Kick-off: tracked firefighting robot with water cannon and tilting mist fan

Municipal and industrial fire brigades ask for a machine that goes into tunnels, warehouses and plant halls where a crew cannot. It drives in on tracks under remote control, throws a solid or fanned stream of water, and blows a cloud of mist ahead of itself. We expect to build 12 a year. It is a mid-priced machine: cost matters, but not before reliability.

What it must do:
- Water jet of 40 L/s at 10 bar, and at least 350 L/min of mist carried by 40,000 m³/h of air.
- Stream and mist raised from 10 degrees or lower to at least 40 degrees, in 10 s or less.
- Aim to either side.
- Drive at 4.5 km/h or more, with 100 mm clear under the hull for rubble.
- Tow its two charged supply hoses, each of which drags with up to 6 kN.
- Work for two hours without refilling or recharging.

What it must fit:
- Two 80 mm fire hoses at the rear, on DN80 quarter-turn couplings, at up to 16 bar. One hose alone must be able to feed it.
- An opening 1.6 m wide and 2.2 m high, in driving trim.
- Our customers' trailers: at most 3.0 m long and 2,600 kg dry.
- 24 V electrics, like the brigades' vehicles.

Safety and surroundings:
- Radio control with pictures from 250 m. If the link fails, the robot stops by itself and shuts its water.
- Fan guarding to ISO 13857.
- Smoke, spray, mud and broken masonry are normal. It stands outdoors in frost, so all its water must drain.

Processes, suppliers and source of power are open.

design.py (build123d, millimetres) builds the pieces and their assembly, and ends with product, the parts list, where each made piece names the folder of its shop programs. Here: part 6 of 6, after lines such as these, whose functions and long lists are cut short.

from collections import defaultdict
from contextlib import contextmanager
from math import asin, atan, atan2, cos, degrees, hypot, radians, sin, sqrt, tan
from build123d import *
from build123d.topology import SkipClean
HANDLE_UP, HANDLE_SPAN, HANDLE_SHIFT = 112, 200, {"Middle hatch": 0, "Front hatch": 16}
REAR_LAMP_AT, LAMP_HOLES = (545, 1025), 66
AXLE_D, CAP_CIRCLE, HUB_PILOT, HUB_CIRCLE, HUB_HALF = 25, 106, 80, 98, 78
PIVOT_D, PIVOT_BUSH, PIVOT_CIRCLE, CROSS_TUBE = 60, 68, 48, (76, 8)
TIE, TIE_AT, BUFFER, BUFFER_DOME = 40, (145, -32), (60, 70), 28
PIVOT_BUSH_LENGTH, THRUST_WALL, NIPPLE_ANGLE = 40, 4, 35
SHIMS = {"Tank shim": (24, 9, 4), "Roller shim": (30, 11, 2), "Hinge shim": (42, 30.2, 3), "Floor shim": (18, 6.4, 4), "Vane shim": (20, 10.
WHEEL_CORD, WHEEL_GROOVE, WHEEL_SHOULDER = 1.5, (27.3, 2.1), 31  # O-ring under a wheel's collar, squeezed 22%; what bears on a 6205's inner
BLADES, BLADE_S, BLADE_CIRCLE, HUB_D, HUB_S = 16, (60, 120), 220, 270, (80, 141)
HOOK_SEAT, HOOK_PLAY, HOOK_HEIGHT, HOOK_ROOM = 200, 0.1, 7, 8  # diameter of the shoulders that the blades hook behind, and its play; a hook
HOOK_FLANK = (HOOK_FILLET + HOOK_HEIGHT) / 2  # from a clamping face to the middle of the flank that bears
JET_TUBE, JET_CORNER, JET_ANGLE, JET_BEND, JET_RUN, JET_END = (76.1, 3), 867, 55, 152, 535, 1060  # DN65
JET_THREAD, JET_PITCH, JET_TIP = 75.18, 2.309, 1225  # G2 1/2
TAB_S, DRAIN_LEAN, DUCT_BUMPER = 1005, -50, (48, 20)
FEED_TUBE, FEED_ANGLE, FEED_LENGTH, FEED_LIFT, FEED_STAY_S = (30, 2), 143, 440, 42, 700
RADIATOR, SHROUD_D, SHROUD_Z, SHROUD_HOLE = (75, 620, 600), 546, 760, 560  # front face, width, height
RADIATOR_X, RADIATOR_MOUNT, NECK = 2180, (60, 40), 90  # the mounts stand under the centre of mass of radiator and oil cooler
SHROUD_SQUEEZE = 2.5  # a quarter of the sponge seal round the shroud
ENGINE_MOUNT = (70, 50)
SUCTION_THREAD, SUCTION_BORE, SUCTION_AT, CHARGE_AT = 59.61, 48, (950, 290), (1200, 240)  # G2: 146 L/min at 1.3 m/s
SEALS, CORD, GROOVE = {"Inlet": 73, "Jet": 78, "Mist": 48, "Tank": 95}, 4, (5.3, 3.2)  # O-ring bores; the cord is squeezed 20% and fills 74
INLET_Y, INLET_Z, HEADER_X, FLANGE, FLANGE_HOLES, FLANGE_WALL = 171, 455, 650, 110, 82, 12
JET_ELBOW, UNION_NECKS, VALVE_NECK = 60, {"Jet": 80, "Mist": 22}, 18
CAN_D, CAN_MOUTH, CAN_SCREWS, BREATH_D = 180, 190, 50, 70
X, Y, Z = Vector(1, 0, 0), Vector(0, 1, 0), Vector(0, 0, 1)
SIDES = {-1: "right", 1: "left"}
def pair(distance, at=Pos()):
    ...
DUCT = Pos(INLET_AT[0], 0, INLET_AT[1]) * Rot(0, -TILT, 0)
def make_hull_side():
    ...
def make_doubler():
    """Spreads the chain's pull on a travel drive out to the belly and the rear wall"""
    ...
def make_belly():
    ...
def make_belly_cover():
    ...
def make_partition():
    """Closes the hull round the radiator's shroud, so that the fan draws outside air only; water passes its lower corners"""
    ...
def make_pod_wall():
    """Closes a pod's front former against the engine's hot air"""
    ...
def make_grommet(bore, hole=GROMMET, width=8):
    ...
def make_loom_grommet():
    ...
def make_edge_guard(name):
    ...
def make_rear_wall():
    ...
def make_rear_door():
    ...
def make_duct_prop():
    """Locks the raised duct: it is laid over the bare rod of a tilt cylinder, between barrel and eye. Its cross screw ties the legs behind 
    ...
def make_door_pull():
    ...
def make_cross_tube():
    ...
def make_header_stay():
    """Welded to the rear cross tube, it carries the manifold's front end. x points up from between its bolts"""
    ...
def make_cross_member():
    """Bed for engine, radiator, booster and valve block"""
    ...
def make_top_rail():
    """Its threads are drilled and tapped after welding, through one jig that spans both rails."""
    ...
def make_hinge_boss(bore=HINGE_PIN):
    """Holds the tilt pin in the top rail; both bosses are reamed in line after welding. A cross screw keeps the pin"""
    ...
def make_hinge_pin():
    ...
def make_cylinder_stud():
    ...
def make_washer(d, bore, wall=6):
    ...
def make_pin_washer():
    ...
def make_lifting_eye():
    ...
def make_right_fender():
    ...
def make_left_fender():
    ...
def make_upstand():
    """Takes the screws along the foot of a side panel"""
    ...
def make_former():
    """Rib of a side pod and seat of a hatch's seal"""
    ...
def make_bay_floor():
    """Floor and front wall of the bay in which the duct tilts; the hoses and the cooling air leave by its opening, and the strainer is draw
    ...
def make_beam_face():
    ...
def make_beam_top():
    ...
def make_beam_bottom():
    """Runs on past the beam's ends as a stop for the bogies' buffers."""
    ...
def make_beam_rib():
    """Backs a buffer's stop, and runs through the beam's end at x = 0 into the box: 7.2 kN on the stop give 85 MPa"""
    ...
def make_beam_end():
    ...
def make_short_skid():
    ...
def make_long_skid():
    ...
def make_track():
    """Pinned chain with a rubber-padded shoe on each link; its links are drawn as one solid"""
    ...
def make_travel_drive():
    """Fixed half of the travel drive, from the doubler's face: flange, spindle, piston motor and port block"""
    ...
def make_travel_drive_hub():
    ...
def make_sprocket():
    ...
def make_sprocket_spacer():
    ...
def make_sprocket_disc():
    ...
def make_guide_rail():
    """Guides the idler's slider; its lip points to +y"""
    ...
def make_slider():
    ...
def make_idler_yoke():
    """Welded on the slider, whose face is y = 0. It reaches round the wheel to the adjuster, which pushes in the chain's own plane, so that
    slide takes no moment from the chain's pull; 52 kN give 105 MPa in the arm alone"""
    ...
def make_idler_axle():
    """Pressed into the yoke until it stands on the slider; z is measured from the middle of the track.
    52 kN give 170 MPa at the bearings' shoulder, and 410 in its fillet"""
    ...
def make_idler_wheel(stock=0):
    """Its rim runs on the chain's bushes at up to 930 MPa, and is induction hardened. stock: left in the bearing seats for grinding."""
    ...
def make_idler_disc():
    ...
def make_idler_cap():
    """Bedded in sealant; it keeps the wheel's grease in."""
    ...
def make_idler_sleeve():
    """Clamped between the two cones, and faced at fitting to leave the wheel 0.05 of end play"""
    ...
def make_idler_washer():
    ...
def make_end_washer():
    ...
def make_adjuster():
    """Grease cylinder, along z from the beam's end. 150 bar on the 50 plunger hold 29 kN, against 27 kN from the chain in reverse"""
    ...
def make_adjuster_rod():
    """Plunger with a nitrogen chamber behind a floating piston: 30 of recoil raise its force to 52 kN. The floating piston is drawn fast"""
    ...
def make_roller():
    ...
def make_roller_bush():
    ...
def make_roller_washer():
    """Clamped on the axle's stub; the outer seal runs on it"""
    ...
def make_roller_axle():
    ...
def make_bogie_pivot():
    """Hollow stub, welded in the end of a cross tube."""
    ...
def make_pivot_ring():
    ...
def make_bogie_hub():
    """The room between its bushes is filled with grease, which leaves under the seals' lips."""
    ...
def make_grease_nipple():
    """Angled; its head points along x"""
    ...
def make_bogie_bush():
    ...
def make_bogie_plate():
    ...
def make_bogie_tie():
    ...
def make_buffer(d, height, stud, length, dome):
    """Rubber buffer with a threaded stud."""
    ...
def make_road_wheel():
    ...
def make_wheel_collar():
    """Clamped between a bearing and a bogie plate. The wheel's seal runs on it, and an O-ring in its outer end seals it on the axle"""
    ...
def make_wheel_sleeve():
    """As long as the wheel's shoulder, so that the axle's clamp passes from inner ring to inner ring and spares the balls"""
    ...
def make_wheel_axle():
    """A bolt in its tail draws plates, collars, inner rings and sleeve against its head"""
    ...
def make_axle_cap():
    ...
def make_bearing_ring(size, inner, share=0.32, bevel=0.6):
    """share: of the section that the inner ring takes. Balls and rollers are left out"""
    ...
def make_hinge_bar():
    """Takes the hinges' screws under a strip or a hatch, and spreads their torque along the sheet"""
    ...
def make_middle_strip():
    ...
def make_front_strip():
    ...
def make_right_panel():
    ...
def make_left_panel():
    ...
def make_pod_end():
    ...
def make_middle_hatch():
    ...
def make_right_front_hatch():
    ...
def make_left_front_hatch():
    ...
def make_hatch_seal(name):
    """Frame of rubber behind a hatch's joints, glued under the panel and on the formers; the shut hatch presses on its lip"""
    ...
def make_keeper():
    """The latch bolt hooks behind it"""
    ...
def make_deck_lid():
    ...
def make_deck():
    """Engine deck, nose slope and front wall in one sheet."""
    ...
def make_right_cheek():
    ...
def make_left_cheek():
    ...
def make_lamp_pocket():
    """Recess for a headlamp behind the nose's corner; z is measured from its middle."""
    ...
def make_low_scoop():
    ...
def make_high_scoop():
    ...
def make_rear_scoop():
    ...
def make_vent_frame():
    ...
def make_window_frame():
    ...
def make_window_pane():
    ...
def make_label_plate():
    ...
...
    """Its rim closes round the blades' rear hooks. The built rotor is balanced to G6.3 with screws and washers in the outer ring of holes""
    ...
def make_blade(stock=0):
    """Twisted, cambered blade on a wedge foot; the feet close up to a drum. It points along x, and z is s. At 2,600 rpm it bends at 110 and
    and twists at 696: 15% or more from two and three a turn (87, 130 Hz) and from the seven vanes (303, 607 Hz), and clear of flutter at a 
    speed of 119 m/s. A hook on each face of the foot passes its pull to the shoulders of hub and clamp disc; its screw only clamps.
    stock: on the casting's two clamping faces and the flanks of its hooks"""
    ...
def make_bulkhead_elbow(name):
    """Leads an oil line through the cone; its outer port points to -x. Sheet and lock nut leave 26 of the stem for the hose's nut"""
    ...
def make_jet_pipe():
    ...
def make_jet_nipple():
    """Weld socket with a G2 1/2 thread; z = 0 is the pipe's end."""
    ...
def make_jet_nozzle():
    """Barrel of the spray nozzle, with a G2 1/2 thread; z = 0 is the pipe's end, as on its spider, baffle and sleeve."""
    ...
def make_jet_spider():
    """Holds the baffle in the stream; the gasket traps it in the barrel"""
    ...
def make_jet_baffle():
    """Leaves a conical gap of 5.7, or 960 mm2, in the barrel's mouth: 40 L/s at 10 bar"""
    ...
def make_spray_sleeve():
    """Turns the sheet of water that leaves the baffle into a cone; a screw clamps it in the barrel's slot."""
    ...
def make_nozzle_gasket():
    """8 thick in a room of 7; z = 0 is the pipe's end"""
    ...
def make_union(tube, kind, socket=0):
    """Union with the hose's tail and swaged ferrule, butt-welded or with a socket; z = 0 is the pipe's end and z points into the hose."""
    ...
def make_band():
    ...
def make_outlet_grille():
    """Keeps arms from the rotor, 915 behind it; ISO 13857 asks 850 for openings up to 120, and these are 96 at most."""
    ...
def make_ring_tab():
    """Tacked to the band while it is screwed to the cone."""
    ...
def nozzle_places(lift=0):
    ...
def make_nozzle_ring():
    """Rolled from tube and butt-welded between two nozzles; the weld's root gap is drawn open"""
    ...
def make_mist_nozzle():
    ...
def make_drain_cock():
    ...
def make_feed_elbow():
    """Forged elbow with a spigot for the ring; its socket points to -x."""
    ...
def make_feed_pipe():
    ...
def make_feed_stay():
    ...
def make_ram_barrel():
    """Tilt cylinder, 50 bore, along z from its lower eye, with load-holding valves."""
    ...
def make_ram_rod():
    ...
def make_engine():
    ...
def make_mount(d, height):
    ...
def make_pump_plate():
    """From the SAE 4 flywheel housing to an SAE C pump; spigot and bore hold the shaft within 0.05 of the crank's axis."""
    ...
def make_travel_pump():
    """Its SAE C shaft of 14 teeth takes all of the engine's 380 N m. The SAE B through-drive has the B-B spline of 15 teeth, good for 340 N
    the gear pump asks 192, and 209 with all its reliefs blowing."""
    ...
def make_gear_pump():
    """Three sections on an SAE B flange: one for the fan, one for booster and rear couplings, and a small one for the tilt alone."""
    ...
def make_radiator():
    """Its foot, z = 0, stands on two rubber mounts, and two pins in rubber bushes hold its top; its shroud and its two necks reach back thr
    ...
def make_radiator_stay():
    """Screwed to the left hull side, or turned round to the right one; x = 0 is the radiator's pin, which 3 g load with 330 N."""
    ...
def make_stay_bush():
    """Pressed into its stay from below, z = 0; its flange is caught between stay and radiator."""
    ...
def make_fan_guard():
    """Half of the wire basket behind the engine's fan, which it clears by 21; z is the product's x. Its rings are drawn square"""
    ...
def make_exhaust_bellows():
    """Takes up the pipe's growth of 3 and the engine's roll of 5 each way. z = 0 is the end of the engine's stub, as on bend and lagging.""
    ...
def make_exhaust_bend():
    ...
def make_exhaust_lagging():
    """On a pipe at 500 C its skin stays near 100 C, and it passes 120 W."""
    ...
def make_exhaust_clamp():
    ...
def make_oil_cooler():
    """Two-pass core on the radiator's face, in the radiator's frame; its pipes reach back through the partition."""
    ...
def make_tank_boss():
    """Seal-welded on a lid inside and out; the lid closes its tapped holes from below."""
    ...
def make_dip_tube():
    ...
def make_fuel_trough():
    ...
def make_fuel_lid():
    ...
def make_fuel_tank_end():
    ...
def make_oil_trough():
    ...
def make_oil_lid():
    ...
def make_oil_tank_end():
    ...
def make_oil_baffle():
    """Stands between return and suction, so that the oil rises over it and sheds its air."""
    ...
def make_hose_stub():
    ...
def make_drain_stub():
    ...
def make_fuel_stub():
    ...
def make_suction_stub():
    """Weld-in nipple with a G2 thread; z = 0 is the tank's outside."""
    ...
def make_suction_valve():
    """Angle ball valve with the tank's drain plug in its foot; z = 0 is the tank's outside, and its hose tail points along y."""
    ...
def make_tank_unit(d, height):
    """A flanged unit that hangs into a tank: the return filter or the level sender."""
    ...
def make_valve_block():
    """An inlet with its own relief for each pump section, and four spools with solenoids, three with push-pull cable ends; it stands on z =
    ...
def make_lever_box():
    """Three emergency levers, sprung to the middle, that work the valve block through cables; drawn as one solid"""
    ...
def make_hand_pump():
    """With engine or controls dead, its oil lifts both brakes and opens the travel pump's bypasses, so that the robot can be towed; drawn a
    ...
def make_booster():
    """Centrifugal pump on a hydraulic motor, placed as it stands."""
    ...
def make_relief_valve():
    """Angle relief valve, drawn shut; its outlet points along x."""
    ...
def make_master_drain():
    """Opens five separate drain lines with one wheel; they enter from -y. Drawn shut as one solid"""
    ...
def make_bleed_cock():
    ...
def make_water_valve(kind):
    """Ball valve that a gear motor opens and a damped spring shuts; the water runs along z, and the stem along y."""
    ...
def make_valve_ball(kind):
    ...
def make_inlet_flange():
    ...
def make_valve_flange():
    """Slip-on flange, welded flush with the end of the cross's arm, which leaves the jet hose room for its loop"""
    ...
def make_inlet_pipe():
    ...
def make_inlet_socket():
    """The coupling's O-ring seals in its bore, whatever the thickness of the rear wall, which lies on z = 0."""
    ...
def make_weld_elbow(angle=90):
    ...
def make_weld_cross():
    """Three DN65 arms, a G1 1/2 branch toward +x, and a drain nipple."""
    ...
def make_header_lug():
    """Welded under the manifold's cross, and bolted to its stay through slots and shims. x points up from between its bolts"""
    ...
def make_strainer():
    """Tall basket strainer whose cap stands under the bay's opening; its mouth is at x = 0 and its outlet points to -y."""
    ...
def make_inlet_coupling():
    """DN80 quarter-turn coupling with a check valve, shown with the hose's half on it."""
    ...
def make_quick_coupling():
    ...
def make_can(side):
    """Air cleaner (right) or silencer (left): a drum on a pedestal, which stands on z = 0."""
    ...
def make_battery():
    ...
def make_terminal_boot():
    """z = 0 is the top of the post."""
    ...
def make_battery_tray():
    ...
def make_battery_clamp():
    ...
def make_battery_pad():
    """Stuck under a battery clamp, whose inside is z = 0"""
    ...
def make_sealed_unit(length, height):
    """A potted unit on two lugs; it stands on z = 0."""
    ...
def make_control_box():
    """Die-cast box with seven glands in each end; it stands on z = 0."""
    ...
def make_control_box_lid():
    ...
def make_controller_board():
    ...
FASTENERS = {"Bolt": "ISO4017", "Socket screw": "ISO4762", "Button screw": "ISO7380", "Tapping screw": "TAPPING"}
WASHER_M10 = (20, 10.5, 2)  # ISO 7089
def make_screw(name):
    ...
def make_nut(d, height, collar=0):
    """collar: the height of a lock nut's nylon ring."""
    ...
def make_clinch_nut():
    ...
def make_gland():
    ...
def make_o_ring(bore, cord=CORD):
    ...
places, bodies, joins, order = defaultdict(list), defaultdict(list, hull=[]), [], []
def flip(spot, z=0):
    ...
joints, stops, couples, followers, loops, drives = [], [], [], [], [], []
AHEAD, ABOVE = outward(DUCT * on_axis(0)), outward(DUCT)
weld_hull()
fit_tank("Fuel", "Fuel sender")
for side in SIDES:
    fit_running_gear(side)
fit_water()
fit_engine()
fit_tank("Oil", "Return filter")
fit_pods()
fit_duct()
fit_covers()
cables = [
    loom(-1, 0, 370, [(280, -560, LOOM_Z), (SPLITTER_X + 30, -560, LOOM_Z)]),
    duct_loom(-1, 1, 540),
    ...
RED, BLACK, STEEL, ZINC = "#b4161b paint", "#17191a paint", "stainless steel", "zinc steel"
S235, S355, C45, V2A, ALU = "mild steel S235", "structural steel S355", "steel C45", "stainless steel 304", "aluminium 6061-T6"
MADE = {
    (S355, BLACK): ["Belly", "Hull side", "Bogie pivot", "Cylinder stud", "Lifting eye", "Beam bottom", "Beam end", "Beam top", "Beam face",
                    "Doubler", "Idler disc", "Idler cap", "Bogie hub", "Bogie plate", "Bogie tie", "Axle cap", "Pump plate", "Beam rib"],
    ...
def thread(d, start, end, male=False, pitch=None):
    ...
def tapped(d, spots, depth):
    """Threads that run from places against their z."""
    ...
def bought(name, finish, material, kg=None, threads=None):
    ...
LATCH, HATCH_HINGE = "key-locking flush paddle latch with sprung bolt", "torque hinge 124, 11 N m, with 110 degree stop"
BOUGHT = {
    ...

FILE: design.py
    "Vent grille": bought("louvre grille 212 x 108", "#2c2e33 paint", "aluminium A380"),
    "Handle": bought("bridge handle 200, M8", "#18181a plastic", "PA6-GF30", None, tapped(8, pair(HANDLE_SPAN, flip(Pos())), 13)),
    "Latch": bought(LATCH, "brass", S235, 0.4),
    "Latch bolt": bought(LATCH, ZINC, S235),
    "Hinge": bought(HATCH_HINGE, RED, S235),
    "Hinge leaf": bought(HATCH_HINGE, RED, S235),
    "Baffle screw": {"bought": "ISO4762 M10x30 A2", "finish": STEEL, "material": V2A},
    "Washer M10": {"bought": "ISO7089 M10"},
    "Nut M12": {"bought": "ISO4032 M12"},
    "Lock nut M6": {"bought": "ISO7040 M6"},
    "Lock nut M10": {"bought": "ISO7040 M10"},
    "Lock nut M12": {"bought": "ISO7040 M12"},
    "Bulkhead nut": {"bought": "ISO4035 M20x1.5"},
    "Gland nut": {"bought": "ISO4035 M16x1.5"},
    "Clinch nut": {"bought": "CLINCH M6"},
    "Cable gland": {"bought": "GLAND M16"},
}
pieces = {name: {"folder": name.lower().replace(" ", "_"), "material": material, "finish": finish} for (material, finish), names in MADE.items() for name in names} | BOUGHT
pieces |= {name: {"bought": f"{FASTENERS[kind]} {size}"} for name in places for kind, _, size in [name.rpartition(" ")] if kind in FASTENERS}
pieces |= {f"Button screw {size}": bought(f"ISO7380 {size} A2", STEEL, V2A) for size in ("M6x10", "M6x16", "M8x12", "M10x20", "M10x25")}
pieces["Jet nipple"]["threads"] = [thread(JET_THREAD, (0, 0, 26), (0, 0, 50), True, JET_PITCH)]
pieces["Suction stub"]["threads"] = [thread(SUCTION_THREAD, (0, 0, 26), (0, 0, 46), True, JET_PITCH)]
pieces["Jet nozzle"]["threads"] = [thread(JET_THREAD, (0, 0, 20), (0, 0, 51), False, JET_PITCH)]


def copies(name, piece):
    return [piece.moved(spot) for spot in places[name]]


if __name__ == "__main__":
    assembly = Compound(children=[
        *copies("Belly", make_belly()),  # Belly
        *copies("Hull side", make_hull_side()),  # Hull side
        *copies("Rear wall", make_rear_wall()),  # Rear wall
        *copies("Cross tube", make_cross_tube()),  # Cross tube
        *copies("Header stay", make_header_stay()),  # Header stay
        *copies("Cross member", make_cross_member()),  # Cross member
        *copies("Partition", make_partition()),  # Partition
        *copies("Belly cover", make_belly_cover()),  # Belly cover
        *copies("Bogie pivot", make_bogie_pivot()),  # Bogie pivot
        *copies("Doubler", make_doubler()),  # Doubler
        *copies("Cylinder stud", make_cylinder_stud()),  # Cylinder stud
        *copies("Top rail", make_top_rail()),  # Top rail
        *copies("Hinge boss", make_hinge_boss()),  # Hinge boss
        *copies("Lifting eye", make_lifting_eye()),  # Lifting eye
        *copies("Beam bottom", make_beam_bottom()),  # Beam bottom
        *copies("Beam rib", make_beam_rib()),  # Beam rib
        *copies("Beam end", make_beam_end()),  # Beam end
        *copies("Beam top", make_beam_top()),  # Beam top
        *copies("Short skid", make_short_skid()),  # Short skid
        *copies("Long skid", make_long_skid()),  # Long skid
        *copies("Beam face", make_beam_face()),  # Beam face
        *copies("Right fender", make_right_fender()),  # Right fender
        *copies("Clinch nut", make_clinch_nut()),  # Clinch nut
        *copies("Former", make_former()),  # Former
        *copies("Pod wall", make_pod_wall()),  # Pod wall
        *copies("Grommet", make_grommet(BREATH_D)),  # Grommet
        *copies("Loom grommet", make_loom_grommet()),  # Loom grommet
        *copies("Blind grommet", make_grommet(0)),  # Blind grommet
        *copies("Long edge guard", make_edge_guard("Long edge guard")),  # Long edge guard
        *copies("Short edge guard", make_edge_guard("Short edge guard")),  # Short edge guard
        *copies("Upstand", make_upstand()),  # Upstand
        *copies("Left fender", make_left_fender()),  # Left fender
        *copies("Fuel trough", make_fuel_trough()),  # Fuel trough
        *copies("Fuel lid", make_fuel_lid()),  # Fuel lid
        *copies("Fuel tank end", make_fuel_tank_end()),  # Fuel tank end
        *copies("Hose stub", make_hose_stub()),  # Hose stub
        *copies("Fuel stub", make_fuel_stub()),  # Fuel stub
        *copies("Drain stub", make_drain_stub()),  # Drain stub
        *copies("Suction stub", make_suction_stub()),  # Suction stub
        *copies("Suction valve", make_suction_valve()),  # Suction valve
        *copies("Tank shim", make_washer(*SHIMS["Tank shim"])),  # Tank shim
        *copies("Dip tube", make_dip_tube()),  # Dip tube
        *copies("Tank boss", make_tank_boss()),  # Tank boss
        *copies("Tank O-ring", make_o_ring(SEALS["Tank"])),  # Tank O-ring
        *copies("Fuel sender", make_tank_unit(20, 20)),  # Fuel sender
        *copies("Roller axle", make_roller_axle()),  # Roller axle
        *copies("Carrier roller", make_roller()),  # Carrier roller
        *copies("Roller bush", make_roller_bush()),  # Roller bush
        *copies("Roller washer", make_roller_washer()),  # Roller washer
        *copies("Roller seal", make_lip_seal("Roller seal")),  # Roller seal
        *copies("Roller shim", make_washer(*SHIMS["Roller shim"])),  # Roller shim
        *copies("Travel drive", make_travel_drive()),  # Travel drive
        *copies("Travel drive hub", make_travel_drive_hub()),  # Travel drive hub
        *copies("Sprocket", make_sprocket()),  # Sprocket
        *copies("Sprocket spacer", make_sprocket_spacer()),  # Sprocket spacer
        *copies("Sprocket disc", make_sprocket_disc()),  # Sprocket disc
        *copies("Slider", make_slider()),  # Slider
        *copies("Idler yoke", make_idler_yoke()),  # Idler yoke
        *copies("Idler axle", make_idler_axle()),  # Idler axle
        *copies("Track adjuster", make_adjuster()),  # Track adjuster
        *copies("Track adjuster rod", make_adjuster_rod()),  # Track adjuster rod
        *copies("Guide rail", make_guide_rail()),  # Guide rail
        *copies("Lock nut M12", make_nut(12, 10.8, 3.6)),  # Lock nut M12
        *copies("Idler wheel", make_idler_wheel()),  # Idler wheel
        *copies("Bearing 32010 inner ring", make_bearing_ring("32010", True, 0.5, 1)),  # Bearing 32010 inner ring
        *copies("Bearing 32010 outer ring", make_bearing_ring("32010", False, 0.5, 1)),  # Bearing 32010 outer ring
        *copies("Bearing 6208 inner ring", make_bearing_ring("6208", True)),  # Bearing 6208 inner ring
        *copies("Bearing 6208 outer ring", make_bearing_ring("6208", False)),  # Bearing 6208 outer ring
        *copies("Idler sleeve", make_idler_sleeve()),  # Idler sleeve
        *copies("Idler washer", make_idler_washer()),  # Idler washer
        *copies("Idler seal", make_lip_seal("Idler seal")),  # Idler seal
        *copies("Idler disc", make_idler_disc()),  # Idler disc
        *copies("End washer", make_end_washer()),  # End washer
        *copies("Idler cap", make_idler_cap()),  # Idler cap
        *copies("Bogie hub", make_bogie_hub()),  # Bogie hub
        *copies("Bogie bush", make_bogie_bush()),  # Bogie bush
        *copies("Pivot seal", make_lip_seal("Pivot seal")),  # Pivot seal
        *copies("Thrust washer", make_washer(HUB_PILOT, PIVOT_D + 0.2, THRUST_WALL)),  # Thrust washer
        *copies("Grease nipple", make_grease_nipple()),  # Grease nipple
        *copies("Bogie plate", make_bogie_plate()),  # Bogie plate
        *copies("Bogie tie", make_bogie_tie()),  # Bogie tie
        *copies("Road wheel", make_road_wheel()),  # Road wheel
        *copies("Bearing 6205 inner ring", make_bearing_ring("6205", True)),  # Bearing 6205 inner ring
        *copies("Bearing 6205 outer ring", make_bearing_ring("6205", False)),  # Bearing 6205 outer ring
        *copies("Wheel collar", make_wheel_collar()),  # Wheel collar
        *copies("Wheel sleeve", make_wheel_sleeve()),  # Wheel sleeve
        *copies("Wheel O-ring", make_o_ring(AXLE_D, WHEEL_CORD)),  # Wheel O-ring
        *copies("Wheel seal", make_lip_seal("Wheel seal")),  # Wheel seal
        *copies("Wheel axle", make_wheel_axle()),  # Wheel axle
        *copies("Axle cap", make_axle_cap()),  # Axle cap
        *copies("Bogie buffer", make_buffer(*BUFFER, 10, 14, BUFFER_DOME)),  # Bogie buffer
        *copies("Pivot ring", make_pivot_ring()),  # Pivot ring
        *copies("Track", make_track()),  # Track
        *copies("Weld cross", make_weld_cross()),  # Weld cross
        *copies("Valve flange", make_valve_flange()),  # Valve flange
        *copies("Header lug", make_header_lug()),  # Header lug
        *copies("Washer M10", make_washer(*WASHER_M10)),  # Washer M10
        *copies("Weld elbow", make_weld_elbow()),  # Weld elbow
        *copies("Inlet pipe", make_inlet_pipe()),  # Inlet pipe
        *copies("Inlet socket", make_inlet_socket()),  # Inlet socket
        *copies("Inlet O-ring", make_o_ring(SEALS["Inlet"])),  # Inlet O-ring
        *copies("Inlet flange", make_inlet_flange()),  # Inlet flange
        *copies("Strainer", make_strainer()),  # Strainer
        *copies("Jet O-ring", make_o_ring(SEALS["Jet"])),  # Jet O-ring
        *copies("Inlet coupling", make_inlet_coupling()),  # Inlet coupling
        *copies("Quick coupling", make_quick_coupling()),  # Quick coupling
        *copies("Bulkhead nut", make_nut(20, 10)),  # Bulkhead nut
        *copies("Jet valve", make_water_valve("Jet")),  # Jet valve
        *copies("Jet valve ball", make_valve_ball("Jet")),  # Jet valve ball
        *copies("Booster pump", make_booster()),  # Booster pump
        *copies("Relief valve", make_relief_valve()),  # Relief valve
        *copies("Master drain", make_master_drain()),  # Master drain
        *copies("Bleed cock", make_bleed_cock()),  # Bleed cock
        *copies("Valve block", make_valve_block()),  # Valve block
        *copies("Lever box", make_lever_box()),  # Lever box

        *copies("Brake hand pump", make_hand_pump()),  # Brake hand pump
        *copies("Mist O-ring", make_o_ring(SEALS["Mist"])),  # Mist O-ring
        *copies("Mist valve", make_water_valve("Mist")),  # Mist valve
        *copies("Mist valve ball", make_valve_ball("Mist")),  # Mist valve ball
        *copies("Engine mount", make_mount(*ENGINE_MOUNT)),  # Engine mount
        *copies("Engine", make_engine()),  # Engine
        *copies("Pump plate", make_pump_plate()),  # Pump plate
        *copies("Travel pump", make_travel_pump()),  # Travel pump
        *copies("Gear pump", make_gear_pump()),  # Gear pump
        *copies("Radiator", make_radiator()),  # Radiator
        *copies("Fan guard", make_fan_guard()),  # Fan guard
        *copies("Shroud seal", make_grommet(SHROUD_D - 2 * SHROUD_SQUEEZE, SHROUD_HOLE, 16)),  # Shroud seal
        *copies("Radiator mount", make_mount(*RADIATOR_MOUNT)),  # Radiator mount
        *copies("Radiator stay", make_radiator_stay()),  # Radiator stay
        *copies("Stay bush", make_stay_bush()),  # Stay bush
        *copies("Oil trough", make_oil_trough()),  # Oil trough
        *copies("Oil baffle", make_oil_baffle()),  # Oil baffle
        *copies("Oil lid", make_oil_lid()),  # Oil lid
        *copies("Oil tank end", make_oil_tank_end()),  # Oil tank end
        *copies("Return filter", make_tank_unit(84, 60)),  # Return filter
        *copies("Oil cooler", make_oil_cooler()),  # Oil cooler
        *copies("Air cleaner", make_can(-1)),  # Air cleaner
        *copies("Silencer", make_can(1)),  # Silencer
        *copies("Exhaust bellows", make_exhaust_bellows()),  # Exhaust bellows
        *copies("Exhaust bend", make_exhaust_bend()),  # Exhaust bend
        *copies("Exhaust clamp", make_exhaust_clamp()),  # Exhaust clamp
        *copies("Exhaust lagging", make_exhaust_lagging()),  # Exhaust lagging
        *copies("Control box", make_control_box()),  # Control box
        *copies("Controller board", make_controller_board()),  # Controller board
        *copies("Control box lid", make_control_box_lid()),  # Control box lid
        *copies("Radio receiver", make_sealed_unit(110, 60)),  # Radio receiver
        *copies("Video transmitter", make_sealed_unit(140, 44)),  # Video transmitter
        *copies("Rear junction box", make_sealed_unit(60, 60)),  # Rear junction box
        *copies("Engine controller", make_sealed_unit(150, 45)),  # Engine controller
        *copies("Isolator", make_sealed_unit(50, 70)),  # Isolator
        *copies("Battery tray", make_battery_tray()),  # Battery tray
        *copies("Battery", make_battery()),  # Battery
        *copies("Terminal boot", make_terminal_boot()),  # Terminal boot
        *copies("Battery clamp", make_battery_clamp()),  # Battery clamp
        *copies("Battery pad", make_battery_pad()),  # Battery pad
        *copies("Bay floor", make_bay_floor()),  # Bay floor
        *copies("Floor shim", make_washer(*SHIMS["Floor shim"])),  # Floor shim
        *copies("Cable gland", make_gland()),  # Cable gland
        *copies("Gland nut", make_nut(16, 8)),  # Gland nut
        *copies("Rear door", make_rear_door()),  # Rear door
        *copies("Door pull", make_door_pull()),  # Door pull
        *copies("Duct prop", make_duct_prop()),  # Duct prop
        *copies("Lower shell", make_lower_shell()),  # Lower shell
        *copies("Upper shell", make_upper_shell()),  # Upper shell
        *copies("Inlet rim", make_inlet_rim()),  # Inlet rim
        *copies("Strap", make_strap()),  # Strap
        *copies("Trunnion", make_trunnion()),  # Trunnion
        *copies("Trunnion rib", make_trunnion_rib()),  # Trunnion rib
        *copies("Camera post", make_camera_post()),  # Camera post
        *copies("Ear", make_ear()),  # Ear
        *copies("Rear rib", make_rear_rib()),  # Rear rib
        *copies("Front rib", make_front_rib()),  # Front rib
        *copies("Pad", make_pad()),  # Pad
        *copies("Jet pipe", make_jet_pipe()),  # Jet pipe
        *copies("Jet nipple", make_jet_nipple()),  # Jet nipple
        *copies("Jet elbow", make_weld_elbow(JET_ELBOW)),  # Jet elbow
        *copies("Jet union", make_union(JET_TUBE[0], "Jet")),  # Jet union
        *copies("Nozzle stay", make_nozzle_stay()),  # Nozzle stay
        *copies("Lock nut M10", make_nut(10, 8.4, 3)),  # Lock nut M10
        *copies("Drum", make_drum()),  # Drum
        *copies("Bulkhead", make_bulkhead()),  # Bulkhead
        *copies("Vane", make_vane()),  # Vane
        *copies("Vane shim", make_washer(*SHIMS["Vane shim"])),  # Vane shim
        *copies("Bearing sleeve", make_bearing_sleeve()),  # Bearing sleeve
        *copies("Spindle", make_spindle()),  # Spindle
        *copies("Seal cap", make_seal_cap()),  # Seal cap
        *copies("Lip seal", make_lip_seal("Lip seal")),  # Lip seal
        *copies("Coupling cover", make_coupling_cover()),  # Coupling cover
        *copies("Key", make_key()),  # Key
        *copies("Jaw coupling", make_jaw_coupling()),  # Jaw coupling
        *copies("Fan motor", make_fan_motor()),  # Fan motor
        *copies("Fan motor shaft", make_fan_motor_shaft()),  # Fan motor shaft
        *copies("Fan hub", make_fan_hub()),  # Fan hub
        *copies("Blade", make_blade()),  # Blade
        *copies("Clamp disc", make_clamp_disc()),  # Clamp disc
        *copies("Guard", make_guard()),  # Guard
        *copies("Screen", make_screen()),  # Screen
        *copies("Nozzle ring", make_nozzle_ring()),  # Nozzle ring
        *copies("Band", make_band()),  # Band
        *copies("Outlet grille", make_outlet_grille()),  # Outlet grille
        *copies("Ring tab", make_ring_tab()),  # Ring tab
        *copies("Duct bumper", make_buffer(*DUCT_BUMPER, 8, 12, 2)),  # Duct bumper
        *copies("Feed elbow", make_feed_elbow()),  # Feed elbow
        *copies("Feed pipe", make_feed_pipe()),  # Feed pipe
        *copies("Feed union", make_union(FEED_TUBE[0], "Mist", 10)),  # Feed union
        *copies("Feed stay", make_feed_stay()),  # Feed stay
        *copies("Mist nozzle", make_mist_nozzle()),  # Mist nozzle
        *copies("Drain cock", make_drain_cock()),  # Drain cock
        *copies("Nozzle gasket", make_nozzle_gasket()),  # Nozzle gasket
        *copies("Jet nozzle", make_jet_nozzle()),  # Jet nozzle
        *copies("Jet spider", make_jet_spider()),  # Jet spider
        *copies("Jet baffle", make_jet_baffle()),  # Jet baffle
        *copies("Baffle screw", make_screw("Socket screw M10x30")),  # Baffle screw
        *copies("Spray sleeve", make_spray_sleeve()),  # Spray sleeve
        *copies("Bulkhead elbow", make_bulkhead_elbow("Bulkhead elbow")),  # Bulkhead elbow
        *copies("Drain elbow", make_bulkhead_elbow("Drain elbow")),  # Drain elbow
        *copies("Elbow nut", make_nut(30, 9)),  # Elbow nut
        *copies("Ear bush", make_ear_bush()),  # Ear bush
        *copies("Camera", make_camera()),  # Camera
        *copies("Cable clip", make_clip()),  # Cable clip
        *copies("Lock nut M6", make_nut(6, 5.2, 1.8)),  # Lock nut M6
        *copies("Junction box", make_junction_box()),  # Junction box
        *copies("Inclinometer", make_inclinometer()),  # Inclinometer
        *copies("Hinge pin", make_hinge_pin()),  # Hinge pin
        *copies("Hinge shim", make_washer(*SHIMS["Hinge shim"])),  # Hinge shim
        *copies("Tilt cylinder", make_ram_barrel()),  # Tilt cylinder
        *copies("Tilt cylinder rod", make_ram_rod()),  # Tilt cylinder rod
        *copies("Pin washer", make_pin_washer()),  # Pin washer
        *copies("Right panel", make_right_panel()),  # Right panel
        *copies("Pod end", make_pod_end()),  # Pod end
        *copies("Middle strip", make_middle_strip()),  # Middle strip
        *copies("Hinge bar", make_hinge_bar()),  # Hinge bar
        *copies("Keeper", make_keeper()),  # Keeper
        *copies("Front strip", make_front_strip()),  # Front strip
        *copies("Middle hatch seal", make_hatch_seal("Middle hatch")),  # Middle hatch seal
        *copies("Front hatch seal", make_hatch_seal("Front hatch")),  # Front hatch seal
        *copies("Filler", make_filler()),  # Filler
        *copies("Label plate", make_label_plate()),  # Label plate
        *copies("Vent grille", make_vent_grille()),  # Vent grille
        *copies("Vent frame", make_vent_frame()),  # Vent frame
        *copies("Rear lamp", make_lamp(LAMP_HOLES, (52, 46, 34))),  # Rear lamp
        *copies("Left panel", make_left_panel()),  # Left panel
        *copies("Rear scoop", make_rear_scoop()),  # Rear scoop
        *copies("Deck", make_deck()),  # Deck
        *copies("Lamp pocket", make_lamp_pocket()),  # Lamp pocket
        *copies("Right cheek", make_right_cheek()),  # Right cheek
        *copies("Low scoop", make_low_scoop()),  # Low scoop
        *copies("Left cheek", make_left_cheek()),  # Left cheek
        *copies("High scoop", make_high_scoop()),  # High scoop
        *copies("Headlamp", make_headlamp()),  # Headlamp
        *copies("Marker lamp", make_lamp(LAMP_HOLES - 20, (34, 30, 12))),  # Marker lamp
        *copies("Stop button", make_stop_button()),  # Stop button
        *copies("Stop contacts", make_stop_contacts()),  # Stop contacts
        *copies("Antenna", make_antenna()),  # Antenna
        *copies("Tether socket", make_tether_socket()),  # Tether socket
        *copies("Nut M12", make_nut(12, 10.8)),  # Nut M12
        *copies("Deck lid", make_deck_lid()),  # Deck lid
        *copies("Middle hatch", make_middle_hatch()),  # Middle hatch
        *copies("Handle", make_handle()),  # Handle
        *copies("Latch", make_latch()),  # Latch
        *copies("Latch bolt", make_latch_bolt()),  # Latch bolt
        *copies("Hinge", make_hinge_leaf(False)),  # Hinge
        *copies("Hinge leaf", make_hinge_leaf(True)),  # Hinge leaf
        *copies("Right front hatch", make_right_front_hatch()),  # Right front hatch
        *copies("Window pane", make_window_pane()),  # Window pane
        *copies("Window frame", make_window_frame()),  # Window frame
        *copies("Left front hatch", make_left_front_hatch()),  # Left front hatch
        *copies("Bolt M10x25", make_screw("Bolt M10x25")),  # Bolt M10x25
        *copies("Bolt M10x30", make_screw("Bolt M10x30")),  # Bolt M10x30
        *copies("Bolt M12x25", make_screw("Bolt M12x25")),  # Bolt M12x25
        *copies("Bolt M12x30", make_screw("Bolt M12x30")),  # Bolt M12x30
        *copies("Bolt M12x65", make_screw("Bolt M12x65")),  # Bolt M12x65
        *copies("Bolt M8x20", make_screw("Bolt M8x20")),  # Bolt M8x20
        *copies("Button screw M10x20", make_screw("Button screw M10x20")),  # Button screw M10x20
        *copies("Button screw M10x25", make_screw("Button screw M10x25")),  # Button screw M10x25
        *copies("Button screw M5x10", make_screw("Button screw M5x10")),  # Button screw M5x10
        *copies("Button screw M6x10", make_screw("Button screw M6x10")),  # Button screw M6x10
        *copies("Button screw M6x12", make_screw("Button screw M6x12")),  # Button screw M6x12
        *copies("Button screw M6x16", make_screw("Button screw M6x16")),  # Button screw M6x16
        *copies("Button screw M8x12", make_screw("Button screw M8x12")),  # Button screw M8x12
        *copies("Button screw M8x16", make_screw("Button screw M8x16")),  # Button screw M8x16
        *copies("Socket screw M10x110", make_screw("Socket screw M10x110")),  # Socket screw M10x110
        *copies("Socket screw M10x180", make_screw("Socket screw M10x180")),  # Socket screw M10x180
        *copies("Socket screw M10x60", make_screw("Socket screw M10x60")),  # Socket screw M10x60
        *copies("Socket screw M10x25", make_screw("Socket screw M10x25")),  # Socket screw M10x25
        *copies("Socket screw M10x35", make_screw("Socket screw M10x35")),  # Socket screw M10x35
        *copies("Socket screw M12x35", make_screw("Socket screw M12x35")),  # Socket screw M12x35
        *copies("Socket screw M12x90", make_screw("Socket screw M12x90")),  # Socket screw M12x90
        *copies("Socket screw M16x35", make_screw("Socket screw M16x35")),  # Socket screw M16x35
        *copies("Socket screw M3x8", make_screw("Socket screw M3x8")),  # Socket screw M3x8
        *copies("Socket screw M4x12", make_screw("Socket screw M4x12")),  # Socket screw M4x12
        *copies("Socket screw M6x16", make_screw("Socket screw M6x16")),  # Socket screw M6x16
        *copies("Socket screw M8x12", make_screw("Socket screw M8x12")),  # Socket screw M8x12
        *copies("Socket screw M8x16", make_screw("Socket screw M8x16")),  # Socket screw M8x16
        *copies("Socket screw M8x25", make_screw("Socket screw M8x25")),  # Socket screw M8x25
        *copies("Socket screw M8x30", make_screw("Socket screw M8x30")),  # Socket screw M8x30
        *copies("Socket screw M8x35", make_screw("Socket screw M8x35")),  # Socket screw M8x35
        *copies("Socket screw M8x50", make_screw("Socket screw M8x50")),  # Socket screw M8x50
        *copies("Socket screw M8x80", make_screw("Socket screw M8x80")),  # Socket screw M8x80
        *copies("Socket screw M10x90", make_screw("Socket screw M10x90")),  # Socket screw M10x90
        *copies("Tapping screw 4.2x9.5", make_screw("Tapping screw 4.2x9.5")),  # Tapping screw 4.2x9.5
    ])
    product = {
        "name": "Tracked firefighting robot with tilting mist fan",
        "yearly": 12,
        "pieces": pieces,
        "bodies": bodies,
        "joins": joins,
        "joints": joints,
        "stops": stops,
        "loops": loops,
        "couples": couples,
        "followers": followers,
        "drives": drives,
        "cables": cables,
        "rolls": {"along": X, "wheels": [[f"{word} sprocket", f"Sprocket-{k}"] for k, word in enumerate(SIDES.values(), 1)]},
        "tools": [{"on": "Jet nozzle-1", "at": (DUCT * Pos(JET_TIP, 0)).position, "payload_kg": 10}],  # the water in jet pipe and ring
        "order": order,
        # The blades' hooks meet both shoulders long before a screw meets its hole.
        "tolerances": {
            "Fan hub": {"features": [{"at": (HOOK_SEAT / 2, 0, BLADE_S[1] + HOOK_FLANK), "size": "H8", "position": 0.1}]},
            "Clamp disc": {"features": [{"at": (HOOK_SEAT / 2, 0, HOOK_FLANK), "size": "H8"}]},
            "Blade": {"features": [{"at": ((HOOK_SEAT - HOOK_PLAY) / 2, 0, s), "size": "h8"} for s in (BLADE_S[0] - HOOK_FLANK, BLADE_S[1] + HOOK_FLANK)]},
        },
        "show": [
            {"move": {"jet valve": -90, "mist valve": -90}, "seconds": 0.3},
            {"move": {"roll": 700}, "seconds": 1.5},
            {"move": {"tilt": 28, "fan": 540, "jet valve": 0, "mist valve": 0}, "seconds": 1.8},
            {"move": {"tilt": -12, "fan": 1620}, "seconds": 2},
            {"move": {"tilt": 0, "fan": 2160}, "seconds": 1},
        ],
        "spec": {
            "grams": 2200000,
            "size": [2650, 1350, 2100],
            "volts": 24,
            "flows": [
                {"of": "water", "bar": 16, "in": (-140, -INLET_Y, INLET_Z), "out": (DUCT * Pos(JET_TIP - 5, 0)).position, "open": {"jet valve": 0}, "shut": {"jet valve": -90}, "bore": 5},
                {"of": "water", "bar": 24, "in": (-140, INLET_Y, INLET_Z), "out": (DUCT * nozzle_places(12)[0]).position, "open": {"mist valve": 0}, "shut": {"mist valve": -90}},
            ],
            "loads": [
                {"in": "Nozzle ring-1", "bar": 24},
                {"in": "Inlet pipe-1", "bar": 16},
                {"in": "Jet pipe-1", "bar": 16},
                {"on": "Jet nozzle-1", "newtons": 1800, "way": -AHEAD},  # 40 L/s at 10 bar
                *[{"on": f"Inlet coupling-{k}", "newtons": 6000, "way": -X} for k in (1, 2)],  # drag of the hoses
            ],
        },
    }
